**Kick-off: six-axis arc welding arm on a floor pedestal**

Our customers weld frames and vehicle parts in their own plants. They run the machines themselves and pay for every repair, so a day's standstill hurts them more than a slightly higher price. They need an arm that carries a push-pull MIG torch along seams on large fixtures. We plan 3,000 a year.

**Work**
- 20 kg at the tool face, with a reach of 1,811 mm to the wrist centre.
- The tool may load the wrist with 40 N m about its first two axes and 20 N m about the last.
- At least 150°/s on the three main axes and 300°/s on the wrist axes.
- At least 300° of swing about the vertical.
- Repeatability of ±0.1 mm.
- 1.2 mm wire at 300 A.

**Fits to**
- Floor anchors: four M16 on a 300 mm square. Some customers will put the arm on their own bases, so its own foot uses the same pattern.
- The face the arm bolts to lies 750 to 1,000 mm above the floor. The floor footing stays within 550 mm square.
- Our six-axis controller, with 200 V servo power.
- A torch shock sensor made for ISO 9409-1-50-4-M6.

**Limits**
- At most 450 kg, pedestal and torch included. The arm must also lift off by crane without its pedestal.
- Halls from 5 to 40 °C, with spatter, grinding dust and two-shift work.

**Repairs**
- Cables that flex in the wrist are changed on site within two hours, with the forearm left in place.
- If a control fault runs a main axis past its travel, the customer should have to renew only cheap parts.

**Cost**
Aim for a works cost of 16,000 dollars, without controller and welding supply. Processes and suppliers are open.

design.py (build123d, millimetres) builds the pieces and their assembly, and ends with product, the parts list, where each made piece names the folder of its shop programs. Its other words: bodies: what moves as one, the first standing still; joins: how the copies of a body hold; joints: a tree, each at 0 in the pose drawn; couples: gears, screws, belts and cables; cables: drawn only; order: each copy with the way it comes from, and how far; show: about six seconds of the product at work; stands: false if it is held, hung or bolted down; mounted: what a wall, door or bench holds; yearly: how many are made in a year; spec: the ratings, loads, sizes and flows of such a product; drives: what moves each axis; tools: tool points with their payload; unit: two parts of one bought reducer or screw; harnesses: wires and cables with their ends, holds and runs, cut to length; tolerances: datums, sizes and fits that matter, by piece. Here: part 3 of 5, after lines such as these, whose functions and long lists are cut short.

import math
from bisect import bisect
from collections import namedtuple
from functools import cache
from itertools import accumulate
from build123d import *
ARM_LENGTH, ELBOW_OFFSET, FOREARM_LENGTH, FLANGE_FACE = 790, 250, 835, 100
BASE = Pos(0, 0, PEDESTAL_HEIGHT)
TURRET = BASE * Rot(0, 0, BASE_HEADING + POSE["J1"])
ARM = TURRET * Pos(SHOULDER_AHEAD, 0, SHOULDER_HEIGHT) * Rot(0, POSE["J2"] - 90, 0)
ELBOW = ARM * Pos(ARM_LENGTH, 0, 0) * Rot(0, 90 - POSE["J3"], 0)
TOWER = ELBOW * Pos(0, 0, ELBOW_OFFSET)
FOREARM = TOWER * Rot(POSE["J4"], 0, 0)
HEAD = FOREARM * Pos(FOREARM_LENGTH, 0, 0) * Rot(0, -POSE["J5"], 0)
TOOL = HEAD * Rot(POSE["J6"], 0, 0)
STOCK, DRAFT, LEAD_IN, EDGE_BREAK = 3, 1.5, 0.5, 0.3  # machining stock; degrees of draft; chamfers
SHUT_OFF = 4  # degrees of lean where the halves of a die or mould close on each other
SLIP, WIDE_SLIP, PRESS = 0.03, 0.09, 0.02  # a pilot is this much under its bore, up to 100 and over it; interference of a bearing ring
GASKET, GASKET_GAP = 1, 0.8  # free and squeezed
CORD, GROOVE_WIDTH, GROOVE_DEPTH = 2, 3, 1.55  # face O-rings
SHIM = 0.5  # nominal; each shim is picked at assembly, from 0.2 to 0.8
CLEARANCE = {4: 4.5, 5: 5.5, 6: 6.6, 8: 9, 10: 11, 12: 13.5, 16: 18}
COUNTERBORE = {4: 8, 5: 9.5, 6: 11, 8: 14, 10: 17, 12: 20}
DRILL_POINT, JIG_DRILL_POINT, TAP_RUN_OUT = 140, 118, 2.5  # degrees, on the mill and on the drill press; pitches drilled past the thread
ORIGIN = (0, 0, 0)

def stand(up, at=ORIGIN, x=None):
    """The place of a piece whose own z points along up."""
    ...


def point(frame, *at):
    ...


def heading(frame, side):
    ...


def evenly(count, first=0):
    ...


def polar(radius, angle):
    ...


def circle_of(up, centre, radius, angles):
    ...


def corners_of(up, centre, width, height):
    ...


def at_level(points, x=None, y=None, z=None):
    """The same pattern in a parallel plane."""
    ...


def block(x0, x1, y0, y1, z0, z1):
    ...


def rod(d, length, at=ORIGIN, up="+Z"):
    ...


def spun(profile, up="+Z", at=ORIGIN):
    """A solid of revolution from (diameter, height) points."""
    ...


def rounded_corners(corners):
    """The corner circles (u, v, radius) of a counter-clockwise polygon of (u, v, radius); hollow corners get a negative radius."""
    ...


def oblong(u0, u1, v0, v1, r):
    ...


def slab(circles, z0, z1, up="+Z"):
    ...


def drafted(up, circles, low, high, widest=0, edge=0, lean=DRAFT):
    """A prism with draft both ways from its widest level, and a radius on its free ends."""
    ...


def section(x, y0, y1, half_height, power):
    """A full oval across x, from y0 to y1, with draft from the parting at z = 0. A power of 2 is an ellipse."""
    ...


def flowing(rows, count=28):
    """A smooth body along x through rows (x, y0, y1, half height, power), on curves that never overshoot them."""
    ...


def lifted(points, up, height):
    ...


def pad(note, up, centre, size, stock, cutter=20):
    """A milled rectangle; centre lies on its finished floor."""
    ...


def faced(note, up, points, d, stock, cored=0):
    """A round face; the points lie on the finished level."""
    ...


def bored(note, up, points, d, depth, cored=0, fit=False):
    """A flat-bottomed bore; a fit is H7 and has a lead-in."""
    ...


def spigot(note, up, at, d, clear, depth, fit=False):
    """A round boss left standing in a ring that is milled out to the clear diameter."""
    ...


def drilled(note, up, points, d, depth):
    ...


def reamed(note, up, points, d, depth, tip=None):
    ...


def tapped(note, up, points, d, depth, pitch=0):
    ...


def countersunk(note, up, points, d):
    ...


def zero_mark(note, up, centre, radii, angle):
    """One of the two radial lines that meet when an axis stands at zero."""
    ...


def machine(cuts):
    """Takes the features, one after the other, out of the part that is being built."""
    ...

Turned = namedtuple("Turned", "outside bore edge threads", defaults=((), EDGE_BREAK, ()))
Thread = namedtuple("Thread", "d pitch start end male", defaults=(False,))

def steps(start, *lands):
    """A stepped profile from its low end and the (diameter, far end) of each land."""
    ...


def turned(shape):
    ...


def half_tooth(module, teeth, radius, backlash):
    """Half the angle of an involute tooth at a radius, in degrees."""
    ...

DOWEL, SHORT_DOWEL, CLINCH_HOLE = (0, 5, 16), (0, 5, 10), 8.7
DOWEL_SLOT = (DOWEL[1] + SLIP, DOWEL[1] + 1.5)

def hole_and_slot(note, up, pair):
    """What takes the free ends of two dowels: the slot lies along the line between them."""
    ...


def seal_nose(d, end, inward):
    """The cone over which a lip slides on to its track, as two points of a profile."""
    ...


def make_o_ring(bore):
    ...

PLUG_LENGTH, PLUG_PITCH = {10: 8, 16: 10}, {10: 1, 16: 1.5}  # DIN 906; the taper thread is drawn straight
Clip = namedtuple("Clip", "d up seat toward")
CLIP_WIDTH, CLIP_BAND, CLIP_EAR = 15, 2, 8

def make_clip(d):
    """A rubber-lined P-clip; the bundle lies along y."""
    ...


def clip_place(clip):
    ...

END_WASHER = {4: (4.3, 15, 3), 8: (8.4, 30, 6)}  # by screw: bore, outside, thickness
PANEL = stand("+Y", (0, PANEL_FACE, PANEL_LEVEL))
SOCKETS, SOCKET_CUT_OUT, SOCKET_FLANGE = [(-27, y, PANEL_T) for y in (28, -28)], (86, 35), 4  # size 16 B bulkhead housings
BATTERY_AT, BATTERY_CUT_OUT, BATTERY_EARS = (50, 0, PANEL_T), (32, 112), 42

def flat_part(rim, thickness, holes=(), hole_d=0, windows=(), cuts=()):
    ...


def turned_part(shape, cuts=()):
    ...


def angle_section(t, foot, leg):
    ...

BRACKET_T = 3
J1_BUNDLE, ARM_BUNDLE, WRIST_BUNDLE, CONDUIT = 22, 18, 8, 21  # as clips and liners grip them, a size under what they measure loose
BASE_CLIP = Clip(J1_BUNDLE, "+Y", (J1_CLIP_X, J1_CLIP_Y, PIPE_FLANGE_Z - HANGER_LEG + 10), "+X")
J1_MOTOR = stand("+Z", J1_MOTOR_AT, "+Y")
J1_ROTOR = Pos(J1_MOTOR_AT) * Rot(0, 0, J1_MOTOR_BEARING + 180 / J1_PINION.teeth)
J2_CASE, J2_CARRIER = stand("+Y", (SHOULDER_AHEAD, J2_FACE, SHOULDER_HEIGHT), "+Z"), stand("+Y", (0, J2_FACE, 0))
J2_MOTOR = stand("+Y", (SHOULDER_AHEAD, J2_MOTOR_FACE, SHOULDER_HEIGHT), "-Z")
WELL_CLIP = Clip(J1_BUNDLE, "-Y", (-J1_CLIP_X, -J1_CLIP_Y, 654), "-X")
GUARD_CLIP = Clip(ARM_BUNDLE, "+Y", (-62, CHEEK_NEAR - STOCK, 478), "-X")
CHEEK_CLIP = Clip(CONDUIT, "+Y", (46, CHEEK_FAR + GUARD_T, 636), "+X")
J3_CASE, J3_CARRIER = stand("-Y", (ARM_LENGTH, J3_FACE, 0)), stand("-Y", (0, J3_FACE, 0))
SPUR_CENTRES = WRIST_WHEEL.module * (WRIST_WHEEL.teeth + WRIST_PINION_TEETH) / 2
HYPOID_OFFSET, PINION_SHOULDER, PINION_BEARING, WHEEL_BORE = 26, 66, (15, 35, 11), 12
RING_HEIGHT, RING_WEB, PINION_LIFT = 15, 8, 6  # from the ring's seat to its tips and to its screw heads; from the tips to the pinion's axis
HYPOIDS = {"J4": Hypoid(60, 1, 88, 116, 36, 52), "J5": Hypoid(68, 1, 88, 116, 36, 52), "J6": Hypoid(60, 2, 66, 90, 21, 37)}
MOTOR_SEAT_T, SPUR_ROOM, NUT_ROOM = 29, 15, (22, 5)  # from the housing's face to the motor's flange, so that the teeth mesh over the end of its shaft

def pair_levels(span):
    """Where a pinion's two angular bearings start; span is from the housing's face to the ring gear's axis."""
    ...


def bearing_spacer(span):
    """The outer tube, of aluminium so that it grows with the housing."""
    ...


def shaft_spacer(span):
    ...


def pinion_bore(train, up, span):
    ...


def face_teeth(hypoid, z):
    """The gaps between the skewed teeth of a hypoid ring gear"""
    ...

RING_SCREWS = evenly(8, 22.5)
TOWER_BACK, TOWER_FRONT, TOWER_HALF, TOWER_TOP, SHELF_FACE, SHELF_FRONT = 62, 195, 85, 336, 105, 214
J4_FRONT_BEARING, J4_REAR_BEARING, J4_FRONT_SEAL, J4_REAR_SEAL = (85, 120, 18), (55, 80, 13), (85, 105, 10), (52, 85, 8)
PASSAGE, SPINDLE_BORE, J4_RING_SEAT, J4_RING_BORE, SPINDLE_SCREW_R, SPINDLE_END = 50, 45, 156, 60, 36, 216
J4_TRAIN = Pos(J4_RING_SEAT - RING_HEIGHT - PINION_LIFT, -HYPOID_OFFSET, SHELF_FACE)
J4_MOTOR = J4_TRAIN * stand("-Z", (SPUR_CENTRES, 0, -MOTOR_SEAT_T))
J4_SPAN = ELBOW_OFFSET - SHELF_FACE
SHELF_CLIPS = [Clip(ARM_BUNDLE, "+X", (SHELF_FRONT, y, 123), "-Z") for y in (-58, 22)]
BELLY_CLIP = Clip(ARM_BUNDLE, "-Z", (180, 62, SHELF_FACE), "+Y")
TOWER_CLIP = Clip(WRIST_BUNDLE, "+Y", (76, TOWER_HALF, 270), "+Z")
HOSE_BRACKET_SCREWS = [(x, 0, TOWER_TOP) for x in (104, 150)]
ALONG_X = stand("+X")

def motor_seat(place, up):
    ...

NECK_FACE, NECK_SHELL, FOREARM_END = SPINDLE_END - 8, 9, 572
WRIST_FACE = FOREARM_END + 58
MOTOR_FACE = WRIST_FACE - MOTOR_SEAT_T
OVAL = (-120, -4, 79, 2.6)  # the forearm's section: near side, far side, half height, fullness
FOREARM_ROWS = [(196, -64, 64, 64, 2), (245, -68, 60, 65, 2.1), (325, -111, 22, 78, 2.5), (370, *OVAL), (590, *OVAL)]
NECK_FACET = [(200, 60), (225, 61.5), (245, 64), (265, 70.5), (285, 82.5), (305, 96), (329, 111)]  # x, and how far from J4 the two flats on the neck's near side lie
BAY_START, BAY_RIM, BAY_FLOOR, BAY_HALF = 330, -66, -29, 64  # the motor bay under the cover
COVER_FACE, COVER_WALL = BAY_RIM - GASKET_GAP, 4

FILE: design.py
EDGE_SCREWS = [(x, -75, z) for x in (358, 424, 490, 556) for z in (-71.5, 71.5)]
END_SCREWS = [(338, -102, z) for z in (-37, 37)]
# Two deep ribs on the far side, one on each side of the torch cable's passage, stiffen the open bay and spread the mount's screws
RIB_INNER, RIB_OUTER, RIB_ROOT, RIB_TIP, TROUGH_FLOOR = 39, 55, -30, 30, -3
RIB_PLAN = rounded_corners([(270, RIB_ROOT, 5), (FOREARM_END + 14, RIB_ROOT, 5), (FOREARM_END + 14, RIB_TIP, 5), (295, RIB_TIP, 20), (270, 14, 5)])
TROUGH_PLAN = rounded_corners([(374, TROUGH_FLOOR, 30), (FOREARM_END + 30, TROUGH_FLOOR, 5), (FOREARM_END + 30, RIB_TIP + 20, 5), (290, RIB_TIP + 20, 3)])
MOUNT_SCREWS = [(WRIST_FACE - 16, y, side * z) for y, z in ((-49, 70.5), (-22, 47), (RIB_TIP - 10, 47)) for side in (-1, 1)]
WRIST_SCREWS = [(MOTOR_FACE, -104, 0), *((MOTOR_FACE, y, side * z) for y, z in ((-73, 67.5), (-15, 32)) for side in (-1, 1))]  # all round the oil room
WRIST_DOWELS = [(WRIST_FACE, -38, z) for z in (-58, 58)]
FOREARM_DOWELS = [(FOREARM_END, -59, z) for z in (-71.5, 71.5)]
BAY_CLIP = Clip(WRIST_BUNDLE, "-Y", (390, BAY_FLOOR - 9, -WRIST_BUNDLE / 2 - CLIP_EAR), "+Z")
FOREARM_CUTS = [
    faced("neck face", "-X", [(NECK_FACE, 0, 0)], 140, 5, PASSAGE - 2),
    bored("spindle pilot", "-X", [(NECK_FACE, 0, 0)], J4_FRONT_BEARING[0], SPINDLE_END - NECK_FACE, PASSAGE - 2, fit=True),
    tapped("spindle screws", "-X", circle_of("+X", (SPINDLE_END, 0, 0), SPINDLE_SCREW_R, RING_SCREWS), 6, 14),
    zero_mark("J4 zero mark", "-X", (NECK_FACE, 0, 0), (56, 65), -90),
    pad("end face", "+X", (FOREARM_END, -22, 0), (122, 180), 5),
    tapped("mount screws", "+X", at_level(MOUNT_SCREWS, x=FOREARM_END), 6, 20),
    reamed("mount dowels", "+X", FOREARM_DOWELS, 5, 8),
    pad("bay end", "-Y", (BAY_START + 12, BAY_RIM - 5, 0), (24, 190), 48),
    pad("bay rim", "-Y", (BAY_START + 130, BAY_RIM, 0), (260, 190), 5),
    tapped("cover screws", "-Y", at_level(EDGE_SCREWS, y=BAY_RIM), 4, 9),
    tapped("cover end screws", "-Y", at_level(END_SCREWS, y=BAY_RIM), 5, 10.5),
    faced("clip seat", "-Y", [BAY_CLIP.seat], 24, 2),
    tapped("clip screw", "-Y", [BAY_CLIP.seat], 6, 12),
]


@cache
def forearm_oval():
    return flowing(FOREARM_ROWS)


def drafted_ends(x0, x1):
    """Cuts a casting that parts at z = 0 to length, with stock and draft on both end faces."""
    return drafted("+Z", oblong(x0 - 4, x1 + 4, -150, 100, 10), -90, 90)


def passage_core(x0, x1):
    return spun([(0, x0 - 8), (PASSAGE, x0), (PASSAGE, x1), (0, x1 + 8)], "+X")


@cache
def forearm_skin():
    facet = Solid.make_loft([Wire.make_polygon([(x, -far, -50), (x, -far, 50), (x, -far - 20, 50), (x, -far - 20, -50)]) for x, far in NECK_FACET])
    with BuildPart() as skin:
        add(forearm_oval())
        add(drafted("+Z", RIB_PLAN, -RIB_OUTER, RIB_OUTER))
        add(drafted_ends(NECK_FACE, FOREARM_END), mode=Mode.INTERSECT)
        add([Rot(a, 0, 0) * facet for a in (-45, 45)], mode=Mode.SUBTRACT)
    return skin.part


def forearm_cores():
    with BuildPart() as neck:  # the hollow that leads the wires from the passage to the bay
        add(flowing(thinned(FOREARM_ROWS, NECK_SHELL)))
        add(block(SPINDLE_END + 21, BAY_START + 18, -150, 100, -BAY_HALF + 3, BAY_HALF - 3), mode=Mode.INTERSECT)
        add([rod(PASSAGE + 10, 100, (278, 0, 0), "+X"), block(278, 400, 11, 100, -90, 90), block(BAY_START - 9, 400, -150, BAY_RIM + 14, -90, 90)], mode=Mode.SUBTRACT)
    with BuildPart() as core:
        add(drafted("+Z", oblong(BAY_START + 15, FOREARM_END + 30, -125, BAY_FLOOR, 6), -BAY_HALF, BAY_HALF))
        add(drafted("+Z", oblong(BAY_START + 2, FOREARM_END + 35, -135, BAY_RIM - 2, 4), -84, 84))
        add(passage_core(170, FOREARM_END + 40))
        add(spun([(0, 0), (PASSAGE - 4, 0), (PASSAGE - 4, 50), (0, 58)], "+Y", (BAY_START - 4, 0, 0)))  # where the passage comes out of the neck
        add(neck.part)
        add(slab(oblong(FOREARM_END - 93, FOREARM_END + 20, -RIB_INNER, RIB_INNER, 10), -5, 22, "-Y"))  # way to the wrist screws
        add(drafted("+Z", TROUGH_PLAN, -RIB_INNER, RIB_INNER))
        add(spun([(0, -12), (22, -12), (18, 1.5), (0, 1.5)], "-Y", BAY_CLIP.seat), mode=Mode.SUBTRACT)
    return [core.part]


def make_forearm():
    with BuildPart() as forearm:
        add(forearm_skin())
        add(forearm_cores(), mode=Mode.SUBTRACT)
        machine(FOREARM_CUTS)
    return forearm.part


def thinned(rows, wall):
    return [(x, near + wall, far - wall, half - wall, power) for x, near, far, half, power in rows]


def oval_bar(x0, x1):
    return Solid.extrude(Face(section(x0, *OVAL)), (x1 - x0, 0, 0))


COVER_PARTING, COVER_RIM = COVER_FACE + 2, 9
NOTCH_R, NOTCH_OFFSET = 6.5, 2.5  # the edge screws lie in cast notches, whose middle is this much further out
COVER_CUTS = [
    pad("joint face", "+Y", ((BAY_START + FOREARM_END) / 2, COVER_FACE, 0), (280, 190), 2, 63),
    drilled("screw holes", "+Y", at_level(EDGE_SCREWS, y=COVER_FACE), CLEARANCE[4], 9),
    drilled("end screw holes", "+Y", at_level(END_SCREWS, y=COVER_FACE), CLEARANCE[5], 36),
    faced("end screw seats", "-Y", END_SCREWS, COUNTERBORE[5], 14),
]


def screw_notch(screw, r):
    """The plan of a notch that opens to the cover's edge."""
    x, _, z = screw
    return [(x, z + math.copysign(far, z), r) for far in (NOTCH_OFFSET, 20)]


@cache
def forearm_cover_skin():
    with BuildPart() as skin:
        add(forearm_oval())
        add(drafted("-Y", oblong(BAY_START + 0.4, FOREARM_END - 0.4, -100, 100, 5), -COVER_PARTING, 130, -COVER_PARTING), mode=Mode.INTERSECT)
        add([drafted("-Y", screw_notch(at, NOTCH_R), -at[1], 110, -at[1], lean=-DRAFT) for at in EDGE_SCREWS], mode=Mode.SUBTRACT)
    return skin.part


def forearm_cover_room():
    """The die's core, which runs on past the open end; the wall follows each notch."""
    foot, half = -COVER_PARTING - 1, OVAL[2] - COVER_RIM
    with BuildPart() as room:
        add(flowing(thinned(FOREARM_ROWS, COVER_WALL)))
        add(drafted("-Y", oblong(BAY_START + 15, FOREARM_END + 10, -half, half, 8), foot, 130, foot, lean=SHUT_OFF), mode=Mode.INTERSECT)
        add([drafted("-Y", screw_notch(at, NOTCH_R + COVER_WALL), foot, 130, foot, lean=-DRAFT) for at in EDGE_SCREWS], mode=Mode.SUBTRACT)
    return room.part


def make_forearm_cover():
    with BuildPart() as cover:
        add(forearm_cover_skin())
        add(forearm_cover_room(), mode=Mode.SUBTRACT)
        machine(COVER_CUTS)
    return cover.part


# The gasket only keeps spatter and dust off the motors: the bay is dry, and breathes through the hollow spindle and the seam at the cover's far end.
GASKET_INNER = COVER_RIM - OVAL[2]  # it follows the cover's rim, with an ear at each screw
GASKET_EARS = [(x + u, v, 3) for x, _, z in EDGE_SCREWS[::-1] if z < 0 for u, v in ((9, GASKET_INNER), (4, -BAY_HALF - 1), (-4, -BAY_HALF - 1), (-9, GASKET_INNER))]
BAY_GASKET_HALF = [(BAY_START + 1, -74, 2), (372, -77.5, 50), (FOREARM_END - 1, -77.5, 2), (FOREARM_END - 1, GASKET_INNER, 2), *GASKET_EARS[:-2], (BAY_START + 15, -BAY_HALF - 1, 4)]
BAY_GASKET = rounded_corners(BAY_GASKET_HALF + [(x, -z, r) for x, z, r in BAY_GASKET_HALF[::-1]])
BAY_GASKET_HOLES = [(x, z) for x, _, z in EDGE_SCREWS + END_SCREWS]


def make_forearm_gasket():
    return flat_part(BAY_GASKET, GASKET, BAY_GASKET_HOLES, CLEARANCE[5])


# ---------------------------------------------------------------- wrist
ROLLER_BEARING, ROLLER_INNER_R, ROLLER_OUTER_R = (55, 120, 15), 32.5, 52.5  # bolted crossed roller bearing
HEAD_SEAT, WRIST_SEAL = -55, (78, 90, 6)  # the J5 seal runs on the ring gear's ground hub, and keeps the oil from the greased bearing
J5_BEARING_FACE = HEAD_SEAT - ROLLER_BEARING[2]
J5_RING_SEAT = J5_BEARING_FACE - SHIM
WRIST_INNER, GEAR_FLOOR = J5_BEARING_FACE + 3, J5_BEARING_FACE - 7.5
J5_PINION_Y = J5_RING_SEAT - RING_HEIGHT - PINION_LIFT
J6_PINION_Y, MOTOR_SPLAY = J5_PINION_Y - 3, 11  # the J6 pinion's neck passes over the J5 ring
WRIST_SPAN = FOREARM_LENGTH - WRIST_FACE
WRIST_TRAINS = [stand("+X", (WRIST_FACE, y, side * HYPOID_OFFSET), (0, *polar(1, side * MOTOR_SPLAY))) for y, side in ((J5_PINION_Y, 1), (J6_PINION_Y, -1))]
WRIST_ROTORS = [train * stand("-Z", (SPUR_CENTRES, 0, -MOTOR_SEAT_T)) for train in WRIST_TRAINS]
WRIST_MOTORS = [stand("-X", point(rotor, ORIGIN), x) for rotor, x in zip(WRIST_ROTORS, ("+Y", "+Z"))]
BAY_PLUG = (FOREARM_END + 9, OVAL[0] + 1, 0)  # it lets out what oil gets past a motor's seal
MOUNT_PLUG = (WRIST_FACE - 10, -PASSAGE / 2 - 2, 0)
MOTOR_POCKET_AT, MOTOR_POCKET = (MOTOR_FACE, -66, 0), (66, 126)  # both motors are sunk in the mount
WRIST_MOUNT_CUTS = [
    pad("forearm face", "-X", (FOREARM_END, -45, 0), (162, 190), 5, 63),
    pad("motor pocket", "-X", MOTOR_POCKET_AT, MOTOR_POCKET, MOTOR_FACE - FOREARM_END, 12),
    *motor_seat(WRIST_MOTORS[0], "-X"),
    *motor_seat(WRIST_MOTORS[1], "-X"),
    faced("wrist screw seats", "-X", WRIST_SCREWS, 13, MOTOR_FACE - FOREARM_END),
    drilled("wrist screws", "-X", WRIST_SCREWS, CLEARANCE[6], MOTOR_SEAT_T + 1),
    drilled("mount screws", "-X", at_level(MOUNT_SCREWS, x=FOREARM_END), CLEARANCE[6], MOUNT_SCREWS[0][0] - FOREARM_END + 2),
    *hole_and_slot("forearm dowel", "-X", FOREARM_DOWELS),
    pad("wrist face", "+X", (WRIST_FACE, -62, 0), (150, 190), 5, 63),
    pad("gear room", "+X", (WRIST_FACE - SPUR_ROOM, -70, 0), (50, 106), SPUR_ROOM),
    bored("wheel rooms", "+X", [point(train, ORIGIN) for train in WRIST_TRAINS], 35, SPUR_ROOM),
    bored("rooms for the wheel nuts", "+X", [point(train, 0, 0, -SPUR_ROOM) for train in WRIST_TRAINS], *NUT_ROOM),
    faced("mount screw seats", "+X", MOUNT_SCREWS, COUNTERBORE[6], WRIST_FACE - MOUNT_SCREWS[0][0]),
    *hole_and_slot("wrist dowel", "+X", WRIST_DOWELS),
    faced("bay plug seat", "-Y", [BAY_PLUG], 13, 2),
    tapped("bay plug", "-Y", [BAY_PLUG], 10, 12, PLUG_PITCH[10]),
    faced("oil plug seat", "+Y", [MOUNT_PLUG], 13, 3),
    tapped("oil plug", "+Y", [MOUNT_PLUG], 10, 10, PLUG_PITCH[10]),
    drilled("oil inlet", "+Y", [MOUNT_PLUG], 8, 19),
]


@cache
def wrist_mount_skin():
    with BuildPart() as skin:
        add(oval_bar(FOREARM_END - 10, WRIST_FACE + 10))
        add(drafted("+Z", oblong(FOREARM_END - 20, WRIST_FACE - 2, RIB_ROOT - 10, RIB_TIP, 10), -RIB_OUTER, RIB_OUTER))  # the ribs' ends
        add(drafted_ends(FOREARM_END, WRIST_FACE), mode=Mode.INTERSECT)
    return skin.part


def wrist_mount_cores():
    with BuildPart() as gear_room:
        add(drafted("+Z", oblong(WRIST_FACE - SPUR_ROOM + 2.5, WRIST_FACE + 35, -91, -48, 5), -47, 47, edge=3))
        add(drafted("+Z", oblong(FOREARM_END - 35, MOTOR_FACE - 2.5, -96, -36, 5), -60, 60, edge=3))
        add([rod(25, 40, point(place, 0, 0, 10), "+X") for place in WRIST_MOTORS])
    with BuildPart() as trough:
        add(passage_core(FOREARM_END - 30, WRIST_FACE + 30))
        add(drafted("+Z", oblong(FOREARM_END - 25, WRIST_FACE + 25, TROUGH_FLOOR, RIB_TIP + 20, 5), -RIB_INNER, RIB_INNER))
    return [gear_room.part, trough.part]


def make_wrist_motor_mount():
    with BuildPart() as mount:
        add(wrist_mount_skin())
        add(wrist_mount_cores(), mode=Mode.SUBTRACT)
        machine(WRIST_MOUNT_CUTS)
    return mount.part


NOSE_R, NOSE_POWER, CAP_SLANT = 77, 4.5, 14
WRIST_ROWS = [(WRIST_FACE - 10, *OVAL), (720, *OVAL), (795, *OVAL[:2], 78.5, NOSE_POWER), *((FOREARM_LENGTH + u, *OVAL[:2], v, NOSE_POWER) for u, v in (polar(NOSE_R, a) for a in (90, 75, 60, 45, 30, 18, 7)))]
CAP_WAY = (*polar(1, CAP_SLANT - 90), 0)
CAP_SEAT = stand(CAP_WAY, (FOREARM_LENGTH, -101, 0))
CAP = CAP_SEAT * Pos(0, 0, GASKET_GAP)
CAP_RIM, CAP_MOUTH = (78, 71.5), (61.5, 59.5)  # half axes of the cap's joint face, outside and inside
CAP_SCREWS = [(polar(69.5, a)[0], polar(65.5, a)[1], 3) for a in (55, 90, 128, 180, 232, 270, 305)]
CAP_PLUG, CAP_PLUG_WAY = (0, 52, 14.5), (-0.3, 0.6, 0.74)
J5_BEARING_SCREWS = circle_of("-Y", (FOREARM_LENGTH, GEAR_FLOOR, 0), ROLLER_OUTER_R, evenly(8))
WRIST_CUTS = [
    pad("rear face", "-X", (WRIST_FACE, -62, 0), (150, 190), 5, 63),
    *pinion_bore(WRIST_TRAINS[0], "-X", WRIST_SPAN),
    *pinion_bore(WRIST_TRAINS[1], "-X", WRIST_SPAN),
    tapped("wrist screws", "-X", at_level(WRIST_SCREWS, x=WRIST_FACE), 6, 18),
    reamed("dowels", "-X", WRIST_DOWELS, 5, 8),
    pad("head side", "+Y", (822, WRIST_INNER, 0), (210, 190), 5),
    bored("J5 bearing pilot", "+Y", [(FOREARM_LENGTH, WRIST_INNER, 0)], ROLLER_BEARING[1], 3, 78, fit=True),
    bored("seal shoulder", "+Y", [(FOREARM_LENGTH, J5_BEARING_FACE, 0)], WRIST_SEAL[1] - 4, 10, 78),
    zero_mark("J5 zero mark", "+Y", (FOREARM_LENGTH, WRIST_INNER, 0), (65, NOSE_R), 0),
    pad("cap seat", CAP_WAY, point(CAP_SEAT, ORIGIN), (210, 180), 5, 63),
    tapped("cap screws", CAP_WAY, [point(CAP_SEAT, p) for p in at_level(CAP_SCREWS, z=0)], 4, 7.5),
    faced("gear room", "-Y", [(FOREARM_LENGTH, GEAR_FLOOR, 0)], 2 * CAP_MOUTH[1], 41, 84),
    bored("J5 seal", "-Y", [(FOREARM_LENGTH, GEAR_FLOOR, 0)], WRIST_SEAL[1], WRIST_SEAL[2], 84, fit=True),
    drilled("J5 bearing screws", "-Y", J5_BEARING_SCREWS, CLEARANCE[5], 8.5),
    countersunk("J5 bearing screw heads", "-Y", J5_BEARING_SCREWS, 11.2),
]


@cache
def wrist_skin():
    seat = [point(CAP_SEAT, u, 0, 2)[:2] for u in (-140, 130)]
    with BuildPart() as skin:
        add(flowing(WRIST_ROWS, 36))
        add(drafted_ends(WRIST_FACE, 960), mode=Mode.INTERSECT)
        add(drafted("+Z", rounded_corners([(645, 10, 5), (716, WRIST_INNER + 2, 12), (980, WRIST_INNER + 2, 5), (980, 10, 5)]), -90, 0, -90), mode=Mode.SUBTRACT)  # room for the head
        add(drafted("+Z", rounded_corners([(645, 10, 5), (716, WRIST_INNER + 2, 12), (980, WRIST_INNER + 2, 5), (980, 10, 5)]), 0, 90, 90), mode=Mode.SUBTRACT)
        for low, high, widest in ((-90, 0, -90), (0, 90, 90)):  # the slant under the cap
            add(drafted("+Z", rounded_corners([(*seat[0], 4), (seat[0][0], -160, 4), (seat[1][0], -160, 4), (*seat[1], 4)]), low, high, widest), mode=Mode.SUBTRACT)
    return skin.part


def wrist_cores():
    gear_room = spun([(0, 20), (80, 32), (80, 2 - GEAR_FLOOR), (114, 2 - GEAR_FLOOR), (114, 145), (0, 160)], "-Y", (FOREARM_LENGTH, 0, 0))
    oil_room = drafted("+Z", oblong(WRIST_FACE - 45, 690, -67, -46, 8), -50, 50, edge=5)
    return [gear_room, oil_room, passage_core(WRIST_FACE - 24, 686)]


def make_wrist_housing():
    with BuildPart() as housing:
        add(wrist_skin())
        add(wrist_cores(), mode=Mode.SUBTRACT)
        machine(WRIST_CUTS)
    return housing.part


@cache
def make_wrist_bearing_spacer():
    return turned(bearing_spacer(WRIST_SPAN))


@cache
def make_wrist_shaft_spacer():
    return turned(shaft_spacer(WRIST_SPAN))


def oval(halves, at, slant=0):
    """An ellipse as one smooth curve that starts on +x."""
    points = [point(Pos(at) * Rot(0, slant, 0), polar(halves[0], a)[0], polar(halves[1], a)[1], 0) for a in evenly(24)]
    return Wire([Edge.make_spline(points, periodic=True, parameters=list(range(25)))])


CAP_CUTS = [
    pad("joint face", "-Z", ORIGIN, (190, 180), 2, 63),
    drilled("screw holes", "-Z", at_level(CAP_SCREWS, z=0), CLEARANCE[4], 4),
    faced("screw seats", "+Z", CAP_SCREWS, COUNTERBORE[4], 20),
    faced("oil plug seat", CAP_PLUG_WAY, [CAP_PLUG], 21, 6),
    tapped("oil plug", CAP_PLUG_WAY, [CAP_PLUG], 16, 13, PLUG_PITCH[16]),
]


@cache
def wrist_cap_skin():
    return Solid.make_loft([oval([h + 0.2 for h in CAP_RIM], (0, 0, -2)), oval(CAP_RIM, (0, 0, 3.5)), oval((32, 44), (39, 0, 26), 13)], ruled=True)


def wrist_cap_room():
    with BuildPart() as room:
        add(Solid.make_loft([oval([h + 0.3 for h in CAP_MOUTH], (0, 0, -3)), oval(CAP_MOUTH, (0, 0, 1)), oval((25, 38), (31, 0, 23.8), 13)], ruled=True))
        add(drafted("+Z", oblong(-14, 16, 35.5, 66, 6), -4, 30, 30) & stand(CAP_PLUG_WAY, CAP_PLUG) * block(-50, 50, -50, 50, -PLUG_LENGTH[16], 50), mode=Mode.SUBTRACT)  # the plug's boss
    return room.part


def make_wrist_cap():
    with BuildPart() as cap:
        add(wrist_cap_skin())
        add(wrist_cap_room(), mode=Mode.SUBTRACT)
        machine(CAP_CUTS)
    return cap.part


def stadium(halves):
    return [(side * (halves[0] - halves[1]), 0, halves[1]) for side in (-1, 1)]


CAP_GASKET, CAP_GASKET_WINDOW = stadium((CAP_RIM[0] - 1.5, CAP_RIM[1] - 1)), stadium((CAP_MOUTH[0] + 0.5, CAP_MOUTH[1]))


def make_wrist_cap_gasket():
    return flat_part(CAP_GASKET, GASKET, CAP_SCREWS, CLEARANCE[4], [CAP_GASKET_WINDOW])


@cache
def make_roller_race(outer, hole):
    """One ring of the sealed crossed roller bearing; the rollers are drawn as a vee"""
    bore, outside, width = ROLLER_BEARING
    track = [(84, 0), (84, 4), (80, width / 2), (84, width - 4), (84, width)]
    with BuildPart() as race:
        add(turned(Turned(steps(0, (outside, width)), [(d + 0.1, z) for d, z in track]) if outer else Turned(track, steps(0, (bore, width)))))
        with PolarLocations(ROLLER_OUTER_R if outer else ROLLER_INNER_R, len(RING_SCREWS), RING_SCREWS[0]):
            Hole(hole / 2)
    return race.part


# One shim under the J5 ring gear and one behind the bevel wheel set the backlash of these gears.
RING_SHIM, RING_SHIM_HOLES = (ROLLER_BEARING[0] + 0.2, 74, SHIM), circle_of("+Z", ORIGIN, ROLLER_INNER_R, RING_SCREWS)


def bolted_shim(size, holes, screw):
    with BuildPart() as ring:
        with BuildSketch():
            Circle(size[1] / 2)
            Circle(size[0] / 2, mode=Mode.SUBTRACT)
            with Locations(*at_level(holes, z=0)):
                Circle(CLEARANCE[screw] / 2, mode=Mode.SUBTRACT)
        extrude(amount=size[2])
    return ring.part


@cache
def make_ring_shim():
    return bolted_shim(RING_SHIM, RING_SHIM_HOLES, 5)


HEAD_BACK, J6_SEAT, HEAD_D = -45, 70, 125
J6_FACE = J6_SEAT + ROLLER_BEARING[2]
CROSS_BEARING, CUP_WIDTH, CUP_SHOULDER = (20, 42, 15), 12, 39  # ISO 355 32004 X; the shoulders' bore clears its cage
HEAD_SEAL = (55, 70, 8)
# The cross shaft and its gears have their z along J5, measured from the wrist centre. Its two tapered roller bearings stand back to back,
# one in the head and one in the J5 ring gear; a shim at the outer end of each cup sets the bevel pinion's depth.
CROSS_BEARINGS = (52, 69)
CROSS_JOURNAL = (CROSS_BEARINGS[0], CROSS_BEARINGS[1] + CROSS_BEARING[2])
CROSS_SPACERS = [(*ring, CROSS_BEARINGS[1] - CROSS_BEARINGS[0] - CROSS_BEARING[2]) for ring in ((20.1, 26), (34, 41.9))]
CROSS_CUPS = (CROSS_BEARINGS[0] + CROSS_BEARING[2] - CUP_WIDTH, CROSS_BEARINGS[1] + CUP_WIDTH)
CROSS_LIP = CROSS_CUPS[1] + SHIM + J5_RING_SEAT
J5_RING_HUB = [(54, 12.5), (54, CROSS_LIP + 4.5), (CUP_SHOULDER, CROSS_LIP + 4.5), (CUP_SHOULDER, CROSS_LIP), (CROSS_BEARING[1], CROSS_LIP), (CROSS_BEARING[1], -4), (54, -4),
               *steps(-3.5, (ROLLER_BEARING[0] - 0.01, 0)), *seal_nose(WRIST_SEAL[0], 0, 1), (WRIST_SEAL[0], RING_WEB)]
HEAD_SPIGOT = HEAD_SEAT - 10
HEAD_PLUG = (0, 55, 0)
HEAD_SCREWS = circle_of("-Y", (0, J5_RING_SEAT - RING_WEB, 0), ROLLER_INNER_R, RING_SCREWS)
HEAD_CUTS = [
    faced("front face", "+X", [(J6_SEAT + 2, 0, 0)], HEAD_D + 10, 5, 88),
    bored("J6 bearing pilot", "+X", [(J6_SEAT + 2, 0, 0)], ROLLER_BEARING[1], 2, 88, fit=True),
    tapped("seal ring screws", "+X", circle_of("+X", (J6_SEAT, 0, 0), ROLLER_OUTER_R, RING_SCREWS), 5, 13.5),
    faced("rear face", "-X", [(HEAD_BACK, 0, 0)], 100, 5, 54),
    bored("rear seal", "-X", [(HEAD_BACK, 0, 0)], HEAD_SEAL[1], HEAD_SEAL[2], 54, fit=True),
    faced("spigot end", "-Y", [(0, HEAD_SPIGOT, 0)], 66, 5),
    spigot("J5 spigot", "-Y", (0, HEAD_SPIGOT, 0), ROLLER_BEARING[0] - 0.01, 100, HEAD_SEAT - HEAD_SPIGOT, fit=True),
    spigot("room for the J5 bearing", "-Y", (0, HEAD_SPIGOT - 1, 0), 80, 123, HEAD_SEAT - HEAD_SPIGOT + 2),
    bored("cross shaft bearing", "-Y", [(0, HEAD_SPIGOT, 0)], CROSS_BEARING[1], SHIM - CROSS_CUPS[0] - HEAD_SPIGOT, 32, fit=True),
    bored("room for the cage and the bevel hub", "-Y", [(0, -CROSS_CUPS[0], 0)], CUP_SHOULDER, 9),
    tapped("J5 ring screws", "-Y", at_level(HEAD_SCREWS, y=HEAD_SEAT), 5, 17),
    faced("plug seat", "+Y", [HEAD_PLUG], 34, 4),
    tapped("oil and driver hole", "+Y", [HEAD_PLUG], 16, 13, PLUG_PITCH[16]),
]


@cache
def head_skin():
    with BuildPart() as skin:
        add(spun([(0, -55), (78, -55), (101, -36), (101, 40), (HEAD_D, 54), (HEAD_D, 80), (0, 80)], "+X"))
        add(drafted_ends(HEAD_BACK, J6_SEAT + 2), mode=Mode.INTERSECT)
        add(spun([(0, 0), (78, 0), (78, 1.5 - HEAD_SEAT), (60, 4 - HEAD_SEAT), (60, 1 - HEAD_SPIGOT), (0, 5 - HEAD_SPIGOT)], "-Y"))
        add(spun([(0, 0), (28, 0), (28, HEAD_PLUG[1] + 1), (0, HEAD_PLUG[1] + 4)], "+Y"))
    return skin.part


def head_cores():
    with BuildPart() as core:
        add(spun([(0, -88), (58, -80), (58, -33), (84, -33), (92, -29), (92, 105), (0, 118)], "+X"))
        add(spun([(0, 0), (64, 0), (64, 42.5), (54, 48), (32, 48), (32, 85), (0, 92)], "-Y"))  # room for the bevel pinion
        add(spun([(0, 0), (11, 0), (11, 70), (0, 73)], "+Y"))
    return [core.part]


def make_wrist_head():
    with BuildPart() as head:
        add(head_skin())
        add(head_cores(), mode=Mode.SUBTRACT)
        machine(HEAD_CUTS)
    return head.part


ACROSS = stand("-Y")
BEVEL_MODULE, BEVEL_TEETH, BEVEL_FACE, BEVEL_BACKLASH = 2, (28, 42), 10, 0.015  # lapped
CROSS_FLATS, CROSS_IN, CROSS_PRESS = 15, 40.5, 0.03  # the bevel pinion is this much tight, on the round and on the flats
J6_RING_TIPS = PINION_LIFT - J6_PINION_Y
J6_RING_SEAT, J6_RING_WEB, J6_RING_PILOT = J6_RING_TIPS + 2, 7, 14
CROSS_FACE, CROSS_WASHER, CROSS_SHIM = J6_RING_SEAT - SHIM, (8.4, 24, 6), (CUP_SHOULDER, 41.9, SHIM)
CROSS_SHAFT = Turned(steps(CROSS_IN, (CROSS_BEARING[0] + PRESS / 2, CROSS_JOURNAL[1]), (26, CROSS_JOURNAL[1] + 2), (36, CROSS_FACE), (J6_RING_PILOT - 0.01, J6_RING_SEAT + 6)))
J6_RING_SCREWS = circle_of("+Z", (0, 0, J6_RING_SEAT + J6_RING_WEB), 12.5, evenly(6))
J6_RING_SHIM = (J6_RING_PILOT + 0.2, 36, SHIM)
CROSS_CUTS = [
    *(pad("flat for the bevel pinion", "-Z", (0, side * (CROSS_FLATS + 12) / 2, CROSS_JOURNAL[0] + 0.5), (26, 12), CROSS_JOURNAL[0] + 0.5 - CROSS_IN, 10) for side in (-1, 1)),
    tapped("end screw", "-Z", [(0, 0, CROSS_IN)], 8, 16),
    tapped("ring gear screws", "+Z", at_level(J6_RING_SCREWS, z=CROSS_FACE), 6, 10.5),
]


def make_cross_shaft():
    return turned_part(CROSS_SHAFT, CROSS_CUTS)


@cache
def make_taper_race(outer):
    """Cup or cone of a cross shaft bearing, with the cone's back at z = 0; rollers and cage are drawn as part of the cone"""
    bore, outside, width = CROSS_BEARING
    mouth = width - CUP_WIDTH
    if outer:
        return turned(Turned(steps(mouth, (outside, width)), [(38.1, mouth), (32.1, width)]))
    return turned(Turned([(29, 0), (29, 1), (37, 1), (38, mouth), (33, width - 2), (26, width - 2), (26, width)], steps(0, (bore, width))))


def make_j6_ring_shim():
    return bolted_shim(J6_RING_SHIM, J6_RING_SCREWS, 6)


def bevel_gear(teeth, mate, hub, back):
    """A straight bevel gear about z with its apex at the origin, and a hub that ends at z = back."""
    cone, distance = math.atan2(teeth, mate), BEVEL_MODULE * math.hypot(teeth, mate) / 2
    toe, virtual = 1 - BEVEL_FACE / distance, teeth / math.cos(cone)
    heel = lambda h: (BEVEL_MODULE * (teeth / 2 + h * math.cos(cone)), BEVEL_MODULE * (mate / 2 - h * math.sin(cone)))
    flank = []
    for h in (-1.5, -0.6, 0, 0.5, 0.95):
        r = BEVEL_MODULE * (virtual / 2 + h)
        flank.append(Vector(heel(h)[0], polar(r, half_tooth(BEVEL_MODULE, virtual, r, BEVEL_BACKLASH))[1], heel(h)[1]))
    profile = flank + [Vector(p.X, -p.Y, p.Z) for p in flank[::-1]]
    tooth = Solid.make_loft([Wire.make_polygon([p * f for p in profile]) for f in (0.995, toe + 0.005)], ruled=True)
    (r, z), (r_back, z_back) = heel(-1.25), heel(-2.5)
    with BuildPart() as gear:
        add(spun([(0, z * toe), (2 * r * toe, z * toe), (2 * r, z), (2 * r_back, z_back), (hub, z_back), (hub, back), (0, back)]))
        add([Rot(0, 0, a) * tooth for a in evenly(teeth)])
    return gear.part


def make_bevel_pinion():
    half = (CROSS_FLATS - CROSS_PRESS) / 2
    with BuildPart() as pinion:
        add(bevel_gear(*BEVEL_TEETH, 26, CROSS_JOURNAL[0]))
        add(rod(CROSS_BEARING[0] - CROSS_PRESS, 60) & block(-20, 20, -half, half, 0, 60), mode=Mode.SUBTRACT)
        add(rod(CROSS_WASHER[1] + 1, CROSS_IN - 0.5), mode=Mode.SUBTRACT)
    return pinion.part


def make_bevel_wheel():
    with BuildPart() as wheel:
        add(bevel_gear(*BEVEL_TEETH[::-1], 76, J6_SEAT - SHIM))
        Hole(ROLLER_BEARING[0] / 2 + SLIP / 2)
        with Locations(*at_level(FLANGE_SCREWS, z=J6_SEAT)):
            Hole(2.5, 13)
    return wheel.part

def make_j6_hypoid_ring():
    hypoid, back = HYPOIDS["J6"], J6_RING_SEAT + J6_RING_WEB
    with BuildPart() as ring:
        add(spun([(J6_RING_PILOT, J6_RING_SEAT), (40, J6_RING_SEAT), (42, J6_RING_SEAT + 1), (hypoid.inner, J6_RING_SEAT + 1), (hypoid.inner, J6_RING_TIPS), (hypoid.outer, J6_RING_TIPS),
                  (hypoid.outer, J6_RING_TIPS + 4.5), (hypoid.inner, back), (J6_RING_PILOT, back)]))
        add(face_teeth(hypoid, J6_RING_TIPS), mode=Mode.SUBTRACT)
        with Locations(*J6_RING_SCREWS):
            Hole(CLEARANCE[6] / 2)
    return ring.part


# Turned pieces on J6 have their z along it. The hollow tool face is to no standard: a 50 H7 bore, seven M4 and a 5 H7 dowel hole
TOOL_FLANGE = Turned([*seal_nose(HEAD_SEAL[0], HEAD_BACK - 1, 1), (ROLLER_BEARING[0], J6_FACE), *steps(J6_FACE, (WRIST_SEAL[0], FLANGE_FACE))],
                     steps(HEAD_BACK - 1, (48, J6_FACE), (PASSAGE, FLANGE_FACE)), LEAD_IN)
FLANGE_SCREWS = circle_of("+Z", (0, 0, FLANGE_FACE - 5.5), ROLLER_INNER_R, RING_SCREWS)
TOOL_HOLES = circle_of("+Z", (0, 0, FLANGE_FACE), 32, evenly(8)[1:])
TOOL_DOWEL = (32, 0, FLANGE_FACE)
FLANGE_CUTS = [faced("counterbores", "+Z", FLANGE_SCREWS, COUNTERBORE[5], 5.5), drilled("screw holes", "+Z", FLANGE_SCREWS, CLEARANCE[5], 10),
               tapped("tool screws", "+Z", TOOL_HOLES, 4, 10), reamed("tool dowel", "+Z", [TOOL_DOWEL], 5, 8),
               zero_mark("J6 zero mark", "+Z", (0, 0, FLANGE_FACE), (36, 40), 180)]
SEAL_RING_FACE = J6_FACE + 8
SEAL_RING = Turned(steps(J6_SEAT + 2.5, (HEAD_D + 1, SEAL_RING_FACE)),
                   steps(J6_SEAT + 2.5, (ROLLER_BEARING[1] + SLIP, J6_FACE), (WRIST_SEAL[1], SEAL_RING_FACE - 1.5), (WRIST_SEAL[0] + 3, SEAL_RING_FACE)), LEAD_IN)
SEAL_RING_SCREWS = circle_of("+Z", (0, 0, SEAL_RING_FACE), ROLLER_OUTER_R, RING_SCREWS)
SEAL_RING_CUTS = [drilled("screw holes", "+Z", SEAL_RING_SCREWS, CLEARANCE[5], 9), zero_mark("J5 and J6 zero mark", "+Z", (0, 0, SEAL_RING_FACE), (40, 64), 180)]


def make_tool_flange():
    return turned_part(TOOL_FLANGE, FLANGE_CUTS)


def make_j6_seal_ring():
    return turned_part(SEAL_RING, SEAL_RING_CUTS)


# ---------------------------------------------------------------- torch
ADAPTER_FACE, SENSOR_END, SENSOR_NOSE, SENSOR_D = FLANGE_FACE + 14, 178, 192, 78
# The adapter's outer face is ISO 9409-1-50-4-M6
ADAPTER = Turned(steps(FLANGE_FACE - 3, (PASSAGE - SLIP, FLANGE_FACE), (SENSOR_D, ADAPTER_FACE)), steps(FLANGE_FACE - 3, (31.5, ADAPTER_FACE)), LEAD_IN)
ADAPTER_SCREWS = at_level(TOOL_HOLES, z=ADAPTER_FACE - 4.5)
SENSOR_SCREWS = circle_of("+Z", (0, 0, ADAPTER_FACE + 52), 25, evenly(4, 67.5))
SENSOR_DOWEL = (*polar(25, 112.5), ADAPTER_FACE)
ADAPTER_CUTS = [faced("counterbores", "+Z", ADAPTER_SCREWS, COUNTERBORE[4], 4.5), drilled("screw holes", "+Z", ADAPTER_SCREWS, CLEARANCE[4], 10),
                pad("dowel slot", "+Z", lifted([TOOL_DOWEL], "-Z", 0.5)[0], DOWEL_SLOT[::-1], 14.5, 4), tapped("sensor screws", "+Z", at_level(SENSOR_SCREWS, z=ADAPTER_FACE), 6, 9.5),
                reamed("sensor dowel", "+Z", [SENSOR_DOWEL], 6, 7)]
TORCH_LEAN = 16
DRIVE = Pos(327, 0, 110) * Rot(0, TORCH_LEAN, 0)  # the drive's outlet; the wire runs along x
DRIVE_FOOT, DRIVE_INLET = -108, (-172, 0, -10)
TORCH_BRACKET_WIDTH, TORCH_BRACKET_T = 40, 12
TORCH_BRACKET = [(SENSOR_NOSE, -19), (SENSOR_NOSE + TORCH_BRACKET_T + 8, -19), (SENSOR_NOSE + TORCH_BRACKET_T + 8, 4),
                 *(point(DRIVE, x, 0, z)[::2] for x, z in ((-84, DRIVE_FOOT - TORCH_BRACKET_T), (-62, DRIVE_FOOT - TORCH_BRACKET_T), (-62, DRIVE_FOOT), (-102, DRIVE_FOOT))), (SENSOR_NOSE, 19)]
NOSE_SCREWS = [(TORCH_BRACKET[1][0], y, -4) for y in (-9, 9)]
DRIVE_SCREWS = [(-72, y, DRIVE_FOOT - TORCH_BRACKET_T) for y in (-11, 11)]
# Two dowels in each face of the bracket bring the torch back to its tool point
NOSE_DOWELS = [(SENSOR_NOSE, 0, z) for z in (-12, 12)]
DRIVE_DOWELS = [(-90, y, DRIVE_FOOT) for y in (-14, 14)]
TORCH_DOWELS = [*(stand("-X", p) for p in NOSE_DOWELS), *(DRIVE * Pos(p) for p in DRIVE_DOWELS)]
TORCH_BRACKET_CUTS = [drilled("sensor screws", "+X", NOSE_SCREWS, CLEARANCE[6], 21),
                      drilled("drive screws", heading(DRIVE, "-Z"), [point(DRIVE, p) for p in DRIVE_SCREWS], CLEARANCE[6], TORCH_BRACKET_T + 1),
                      *(reamed("dowel", heading(place, "+Z"), [point(place, ORIGIN)], SHORT_DOWEL[1], 6, JIG_DRILL_POINT) for place in TORCH_DOWELS)]
# The copper neck carries the current, in a silicone jacket. Its plug seats on a cone in the drive's brass core, where a pin indexes it and an O-ring holds the gas
NECK_D, NECK_WALL, JACKET_D, NECK_START, NECK_STRAIGHT, NECK_RADIUS, NECK_BEND, NECK_TAIL = 14, 3, 19, 4, 93, 130, 24, 12
NECK_END = Pos(NECK_START + NECK_STRAIGHT, 0, -NECK_RADIUS) * Rot(0, NECK_BEND, 0) * Pos(NECK_TAIL, 0, NECK_RADIUS) * ALONG_X
OUTLET_END, OUTLET_THREAD, OUTLET_PITCH = 14, 42, 1.5
PLUG_NOSE, PLUG_CONE, PLUG_COLLAR, COLLAR_D, GAS_RING_AT = -8, [(19, 2), (23, OUTLET_END)], (OUTLET_END + 0.5, OUTLET_END + 5.5), 36, -3
NECK_PLUG = Turned([(PLUG_CONE[0][0] - 2, PLUG_NOSE), (PLUG_CONE[0][0], PLUG_NOSE + 2), *PLUG_CONE, (PLUG_CONE[1][0], PLUG_COLLAR[0]), *steps(PLUG_COLLAR[0], (COLLAR_D, PLUG_COLLAR[1]))],
                   steps(PLUG_NOSE, (10, NECK_START), (NECK_D + 0.1, PLUG_COLLAR[1])))
INDEX_PIN = ALONG_X * Pos(15, 0, OUTLET_END - SHORT_DOWEL[2] / 2)
NECK_PLUG_CUTS = [pad("index slot", "+Z", (17, 0, PLUG_COLLAR[0] - 0.2), (9.4, DOWEL_SLOT[0]), 5.2, 4)]
SLEEVE_FLANGE = PLUG_COLLAR[1] + 4
NECK_SLEEVE = Turned(steps(PLUG_COLLAR[0], (39.5, SLEEVE_FLANGE), (26, 34)) + [(JACKET_D + 2.5, 75)], steps(PLUG_COLLAR[0], (COLLAR_D + 0.2, PLUG_COLLAR[1]), (JACKET_D + 0.1, 75)))
UNION_NUT = Turned(steps(6, (50, SLEEVE_FLANGE + 3.5)), [(OUTLET_THREAD + 0.5, 6)] + steps(7, (OUTLET_THREAD - OUTLET_PITCH, SLEEVE_FLANGE), (26.5, SLEEVE_FLANGE + 3.5)), 1,
                   [Thread(OUTLET_THREAD, OUTLET_PITCH, 6, OUTLET_END + 2)])
NUT_FLATS = 46
UNION_NUT_CUTS = [pad("spanner flat", "+Z", (0, side * (NUT_FLATS + 12) / 2, SLEEVE_FLANGE - 6.5), (36, 12), 10, 10) for side in (-1, 1)]
DIFFUSER = Turned(steps(-8, (NECK_D - 2 * NECK_WALL - 0.1, 0), (16, 12), (14, 28), (12.5, 42), (11, 58)), steps(-8, (5, 58)), threads=[Thread(14, 1, 28, 13.5, True)])
DIFFUSER_CUTS = [tapped("contact tip", "+Z", [(0, 0, 58)], 6, 10), drilled("gas ports", "+X", [(5.5, 0, 45)], 2, 12), drilled("gas ports", "+Y", [(0, 5.5, 45)], 2, 12)]
# The insulator's skirt covers the live diffuser up to the jacket, and a dead brass ferrule guards the skirt. Like the contact tip, it is a torch maker's wearing part.
SKIRT_D = 19.5
INSULATOR = Turned(steps(0, (SKIRT_D, 12), (22, 32), (18, 43)), steps(0, (16.2, 12), (14.6, 14.4)) + steps(15.2, (13, 43)), threads=[Thread(14, 1, 14, 30), Thread(18, 1, 43, 33.5, True)])
FERRULE = Turned(steps(2, (22, 12)), steps(2, (SKIRT_D - 0.05, 12)))
NOZZLE = Turned([(22, 32), (22, 74), (18, 86)], steps(32, (18.6, 34.4)) + [(17, 35.2), (17, 76), (15, 86)], threads=[Thread(18, 1, 34, 45)])


def make_torch_adapter():
    return turned_part(ADAPTER, ADAPTER_CUTS)


def dowel_seats(up, pair):
    """A hole and a slot for two of the bracket's dowels, which stand along y."""
    width, length = DOWEL_SLOT
    ends = [(0, side * (length - width) / 2, width / 2) for side in (-1, 1)]
    return [stand(up, pair[0]) * rod(width, 6, up="-Z"), stand(up, pair[1]) * slab(ends, -6, 0)]


def make_shock_sensor():
    with BuildPart() as sensor:
        add(turned(Turned(steps(ADAPTER_FACE - 4, (31.5 - SLIP, ADAPTER_FACE), (SENSOR_D, 128), (SENSOR_D - 4, 158), (SENSOR_D, SENSOR_END)) + [(38, SENSOR_END), (34, SENSOR_NOSE)], edge=1)))
        add(rod(6 - SLIP, 5, SENSOR_DOWEL, "-Z"))
        with Locations(*at_level(SENSOR_SCREWS, z=SENSOR_END)):
            CounterBoreHole(CLEARANCE[6] / 2, COUNTERBORE[6] / 2, SENSOR_END - SENSOR_SCREWS[0][2])
        with Locations(*[(y, z, SENSOR_NOSE) for _, y, z in NOSE_SCREWS]):
            Hole(3, 13)
        add(dowel_seats("+Z", [(y, z, SENSOR_NOSE) for _, y, z in NOSE_DOWELS]), mode=Mode.SUBTRACT)
    return sensor.part


def make_sensor_switch():
    """The black band and switch box of the shock sensor."""
    with BuildPart() as band:
        add(rod(SENSOR_D + 1, 30, (0, 0, 128)))
        add(slab(oblong(-50, -30, -16, 16, 4), 130, 156))
        add(rod(SENSOR_D - 4, SENSOR_END), mode=Mode.SUBTRACT)
    return band.part


def make_torch_bracket():
    with BuildPart() as bracket:
        with BuildSketch(Plane.XZ):
            Polygon(*TORCH_BRACKET, align=None)
        extrude(amount=TORCH_BRACKET_WIDTH / 2, both=True)
        machine(TORCH_BRACKET_CUTS)
    return bracket.part


FEED_ROLLS, FEED_ROLL = [(-60, 5, z) for z in (-10.6, 10.6)], (20, 10)
DRIVE_MOTOR_FACE, DRIVE_MOTOR_BACK = -100, -143
DRIVE_MOTOR_SCREWS = corners_of("-X", (DRIVE_MOTOR_BACK + 4, 0, -76.5), 34, 36)


def roll_room():
    return block(-75, -45, -5, 5, -22, 22)


def make_drive_body():
    with BuildPart() as body:
        add(slab(oblong(DRIVE_MOTOR_FACE, -37, DRIVE_FOOT, -20, 3), -28, 28, "-Y"))
        with Locations(*[(-68, y, z) for z in range(DRIVE_FOOT + 8, -28, 8) for y in (-28, 28)]):  # cooling fins
            Box(70, 8, 3, mode=Mode.SUBTRACT)
        add(slab(oblong(-117, -8, -30, 30, 8), -27, 2))
        add(rod(OUTLET_THREAD + 2, 12, (-14, 0, 0), "+X"), mode=Mode.SUBTRACT)
        add([roll_room(), rod(3, 120, (-120, 0, 0), "+X")], mode=Mode.SUBTRACT)
        add([rod(*FEED_ROLL, p, "-Y") for p in FEED_ROLLS])
        add([rod(4, 14, p, "+X") for p in at_level(DRIVE_MOTOR_SCREWS, x=DRIVE_MOTOR_FACE)], mode=Mode.SUBTRACT)
        with Locations(*at_level(DRIVE_SCREWS, z=DRIVE_FOOT)):
            Hole(3, 15)
        add(dowel_seats("-Z", DRIVE_DOWELS), mode=Mode.SUBTRACT)
    return body.part


def make_drive_lid():
    """The black lid with the hose coupling and the threaded outlet, which is insulated from the brass core."""
    with BuildPart() as lid:
        add(block(-119, -9, -30, 30, 2, 31))
        fillet(lid.edges().filter_by(Axis.X).group_by(Axis.Z)[-1], 8)
        add(spun([(0, 0), (38, 0), (44, 6), (44, 55), (0, 55)], "+X", DRIVE_INLET))
        add(spun([(0, -14), (OUTLET_THREAD + 2, -14), (OUTLET_THREAD + 2, 2), (OUTLET_THREAD, 2), (OUTLET_THREAD, OUTLET_END), (0, OUTLET_END)], "+X"))
        add([roll_room(), rod(3, 200, (-180, 0, 0), "+X"), INDEX_PIN * rod(*SHORT_DOWEL[1:])], mode=Mode.SUBTRACT)
        add(spun([(0, PLUG_NOSE - 1), (PLUG_CONE[0][0], PLUG_NOSE - 1), *PLUG_CONE, (0, OUTLET_END)], "+X"), mode=Mode.SUBTRACT)
        add(rod(PLUG_CONE[0][0] + 2 * GROOVE_DEPTH + 0.2, GROOVE_WIDTH, (GAS_RING_AT - GROOVE_WIDTH / 2, 0, 0), "+X"), mode=Mode.SUBTRACT)
    return lid.part


def make_drive_motor():
    with BuildPart() as motor:
        add(block(DRIVE_MOTOR_BACK, DRIVE_MOTOR_FACE, -26, 26, -103, -50))
        chamfer(motor.edges().filter_by(Axis.X), 6)
        add([rod(14, 32, (DRIVE_MOTOR_BACK, 0, z), "-X") for z in (-86, -62)])  # its two plugs
        with Locations(*[stand("-X", p) for p in at_level(DRIVE_MOTOR_SCREWS, x=DRIVE_MOTOR_BACK)]):
            CounterBoreHole(CLEARANCE[4] / 2, COUNTERBORE[4] / 2, 4)
    return motor.part


def swan_neck(start, bore, outside):
    with BuildPart() as neck:
        with BuildLine():
            straight = Line((start, 0, 0), (NECK_START + NECK_STRAIGHT, 0, 0))
            bend = TangentArc(straight @ 1, point(NECK_END, 0, 0, -NECK_TAIL), tangent=(1, 0, 0))
            Line(bend @ 1, point(NECK_END, ORIGIN))
        with BuildSketch(Plane.YZ.offset(start)):
            Circle(outside / 2)
            Circle(bore / 2, mode=Mode.SUBTRACT)
        sweep()
    return neck.part


def make_torch_neck():
    return swan_neck(NECK_START, NECK_D - 2 * NECK_WALL, NECK_D)


def make_neck_jacket():
    return swan_neck(PLUG_COLLAR[1], NECK_D, JACKET_D)


def make_neck_plug():
    return turned_part(NECK_PLUG, NECK_PLUG_CUTS)


def make_neck_ferrule():
    return turned(FERRULE)


def make_neck_sleeve():
    return turned(NECK_SLEEVE)


def make_union_nut():
    return turned_part(UNION_NUT, UNION_NUT_CUTS)


def make_gas_diffuser():
    return turned_part(DIFFUSER, DIFFUSER_CUTS)


def make_nozzle_insulator():
    return turned(INSULATOR)


def make_gas_nozzle():
    return turned(NOZZLE)


def make_contact_tip():
    return turned(Turned(steps(50, (6, 58), (8, 79)) + [(5, 85)], steps(50, (1.4, 85)), 0.2))


# ---------------------------------------------------------------- hose holder on the elbow
HOLDER_START, HOLDER_END, HOLDER_HEIGHT, HOLDER_FLAT, HOSE_D = 184, 324, 392, 29, 30
HOSE_HOLDER = Turned([(60, HOLDER_START), (60, HOLDER_END - 18), (56, HOLDER_END - 7), (44, HOLDER_END)], steps(HOLDER_START, (HOSE_D + 2, HOLDER_END)), 1)
HOLDER = stand("+X", (0, 0, HOLDER_HEIGHT))
HOLDER_HOLES = [(HOLDER_FLAT, 0, HOLDER_START + z) for z in (20, 80)]
HOLDER_CUTS = [pad("flat", "+X", (HOLDER_FLAT, 0, (HOLDER_START + HOLDER_END) / 2), (40, 170), 1), tapped("bracket screws", "+X", HOLDER_HOLES, 6, 16)]
HOSE_BRACKET = Pos(0, HOLDER_FLAT + BRACKET_T, TOWER_TOP)
HOSE_BRACKET_FOOT = 58
HOSE_BRACKET_SIDE = [(86, 0), (282, 0), (282, 70), (HOLDER_START - 6, 70), (86, 20)]  # x, z
HOSE_BRACKET_HOLES = [point(HOSE_BRACKET.inverse() * HOLDER, p) for p in at_level(HOLDER_HOLES, x=HOLDER_FLAT + BRACKET_T)]
HOSE_BRACKET_LEG_HOLES = [*HOSE_BRACKET_HOLES, (126, 0, 30)]  # the last one takes a cable tie
HOSE_BRACKET_FOOT_HOLES = [point(HOSE_BRACKET.inverse(), p) for p in HOSE_BRACKET_SCREWS]


def make_hose_holder():
    return turned_part(HOSE_HOLDER, HOLDER_CUTS)


def make_hose_bracket():
    with BuildPart() as bracket:
        extrude(angle_section(BRACKET_T, HOSE_BRACKET_FOOT, 80), 300)
        with BuildSketch(Plane.XZ):
            Polygon(*HOSE_BRACKET_SIDE, align=None)
        extrude(amount=HOSE_BRACKET_FOOT, mode=Mode.INTERSECT)
        with Locations(*HOSE_BRACKET_FOOT_HOLES, *[stand("+Y", p) for p in HOSE_BRACKET_LEG_HOLES]):
            Hole(CLEARANCE[6] / 2, BRACKET_T)
    return bracket.part


# ---------------------------------------------------------------- where the units stand
J2_UNIT, J3_UNIT = ARM * J2_CARRIER, ELBOW * J3_CARRIER
MAIN_MOTORS, MAIN_ROTORS = [TURRET * J1_MOTOR, TURRET * J2_MOTOR], [TURRET * J1_ROTOR, TURRET * J2_MOTOR]
SMALL_MOTORS = [ELBOW * J4_MOTOR, *(FOREARM * place for place in WRIST_MOTORS)]
SMALL_ROTORS = [ELBOW * J4_MOTOR, *(FOREARM * place for place in WRIST_ROTORS)]
TRAINS, SPANS = [ELBOW * J4_TRAIN, *(FOREARM * place for place in WRIST_TRAINS)], [J4_SPAN, WRIST_SPAN, WRIST_SPAN]
WRIST_AXES, WRIST_CARRIERS = ("J4", "J5", "J6"), ("elbow", "forearm", "forearm")
PINION_BEARINGS = [train * Pos(0, 0, z) for train, span in zip(TRAINS, SPANS) for z in pair_levels(span)]
J4_AXIS, SPINDLE_AXIS, J6_AXIS, TOOL_AXIS, TORCH = TOWER * ALONG_X, FOREARM * ALONG_X, HEAD * ALONG_X, TOOL * ALONG_X, TOOL * DRIVE
CROSS_AXIS = HEAD * ACROSS * Rot(0, 0, 180 / BEVEL_TEETH[0])
CROSS_CONES = [CROSS_AXIS * stand(up, (0, 0, z)) for up, z in zip(("+Z", "-Z"), CROSS_JOURNAL)]
BATTERY = BASE * PANEL * Pos(BATTERY_AT)
POWER_SOCKET_AT, SIGNAL_SOCKET_AT = (BASE * PANEL * Pos(at) for at in SOCKETS)
CLIPS = {"Base clip": ("base", BASE, BASE_CLIP, 10), "Well clip": ("turret", TURRET, WELL_CLIP, 20), "Guard clip": ("turret", TURRET, GUARD_CLIP, 8),
         "Cheek clip": ("turret", TURRET, CHEEK_CLIP, 8), "Near shelf clip": ("elbow", ELBOW, SHELF_CLIPS[0], 12), "Far shelf clip": ("elbow", ELBOW, SHELF_CLIPS[1], 12),
         "Belly clip": ("elbow", ELBOW, BELLY_CLIP, 12), "Tower clip": ("elbow", ELBOW, TOWER_CLIP, 12), "Bay clip": ("forearm", FOREARM, BAY_CLIP, 12)}


def clip_at(name):
    _, frame, clip, _ = CLIPS[name]
    return frame * clip_place(clip) * make_clip(clip.d)


def o_ring_at(place, bore, groove):
    return place * Pos(0, 0, groove + GROOVE_DEPTH / 2) * make_o_ring(bore)


# ---------------------------------------------------------------- screws: class 12.9 in reducers and bearings, 10.9 elsewhere
Screws = namedtuple("Screws", "size body places")


def screws(size, body, frame, up, points, lift=0):
    return Screws(size, body, [frame * stand(up, p) for p in lifted(points, up, lift)])


def end_washer_level(motor):
    return -motor.shaft_l - 1 - END_WASHER[motor.end_screw][2]
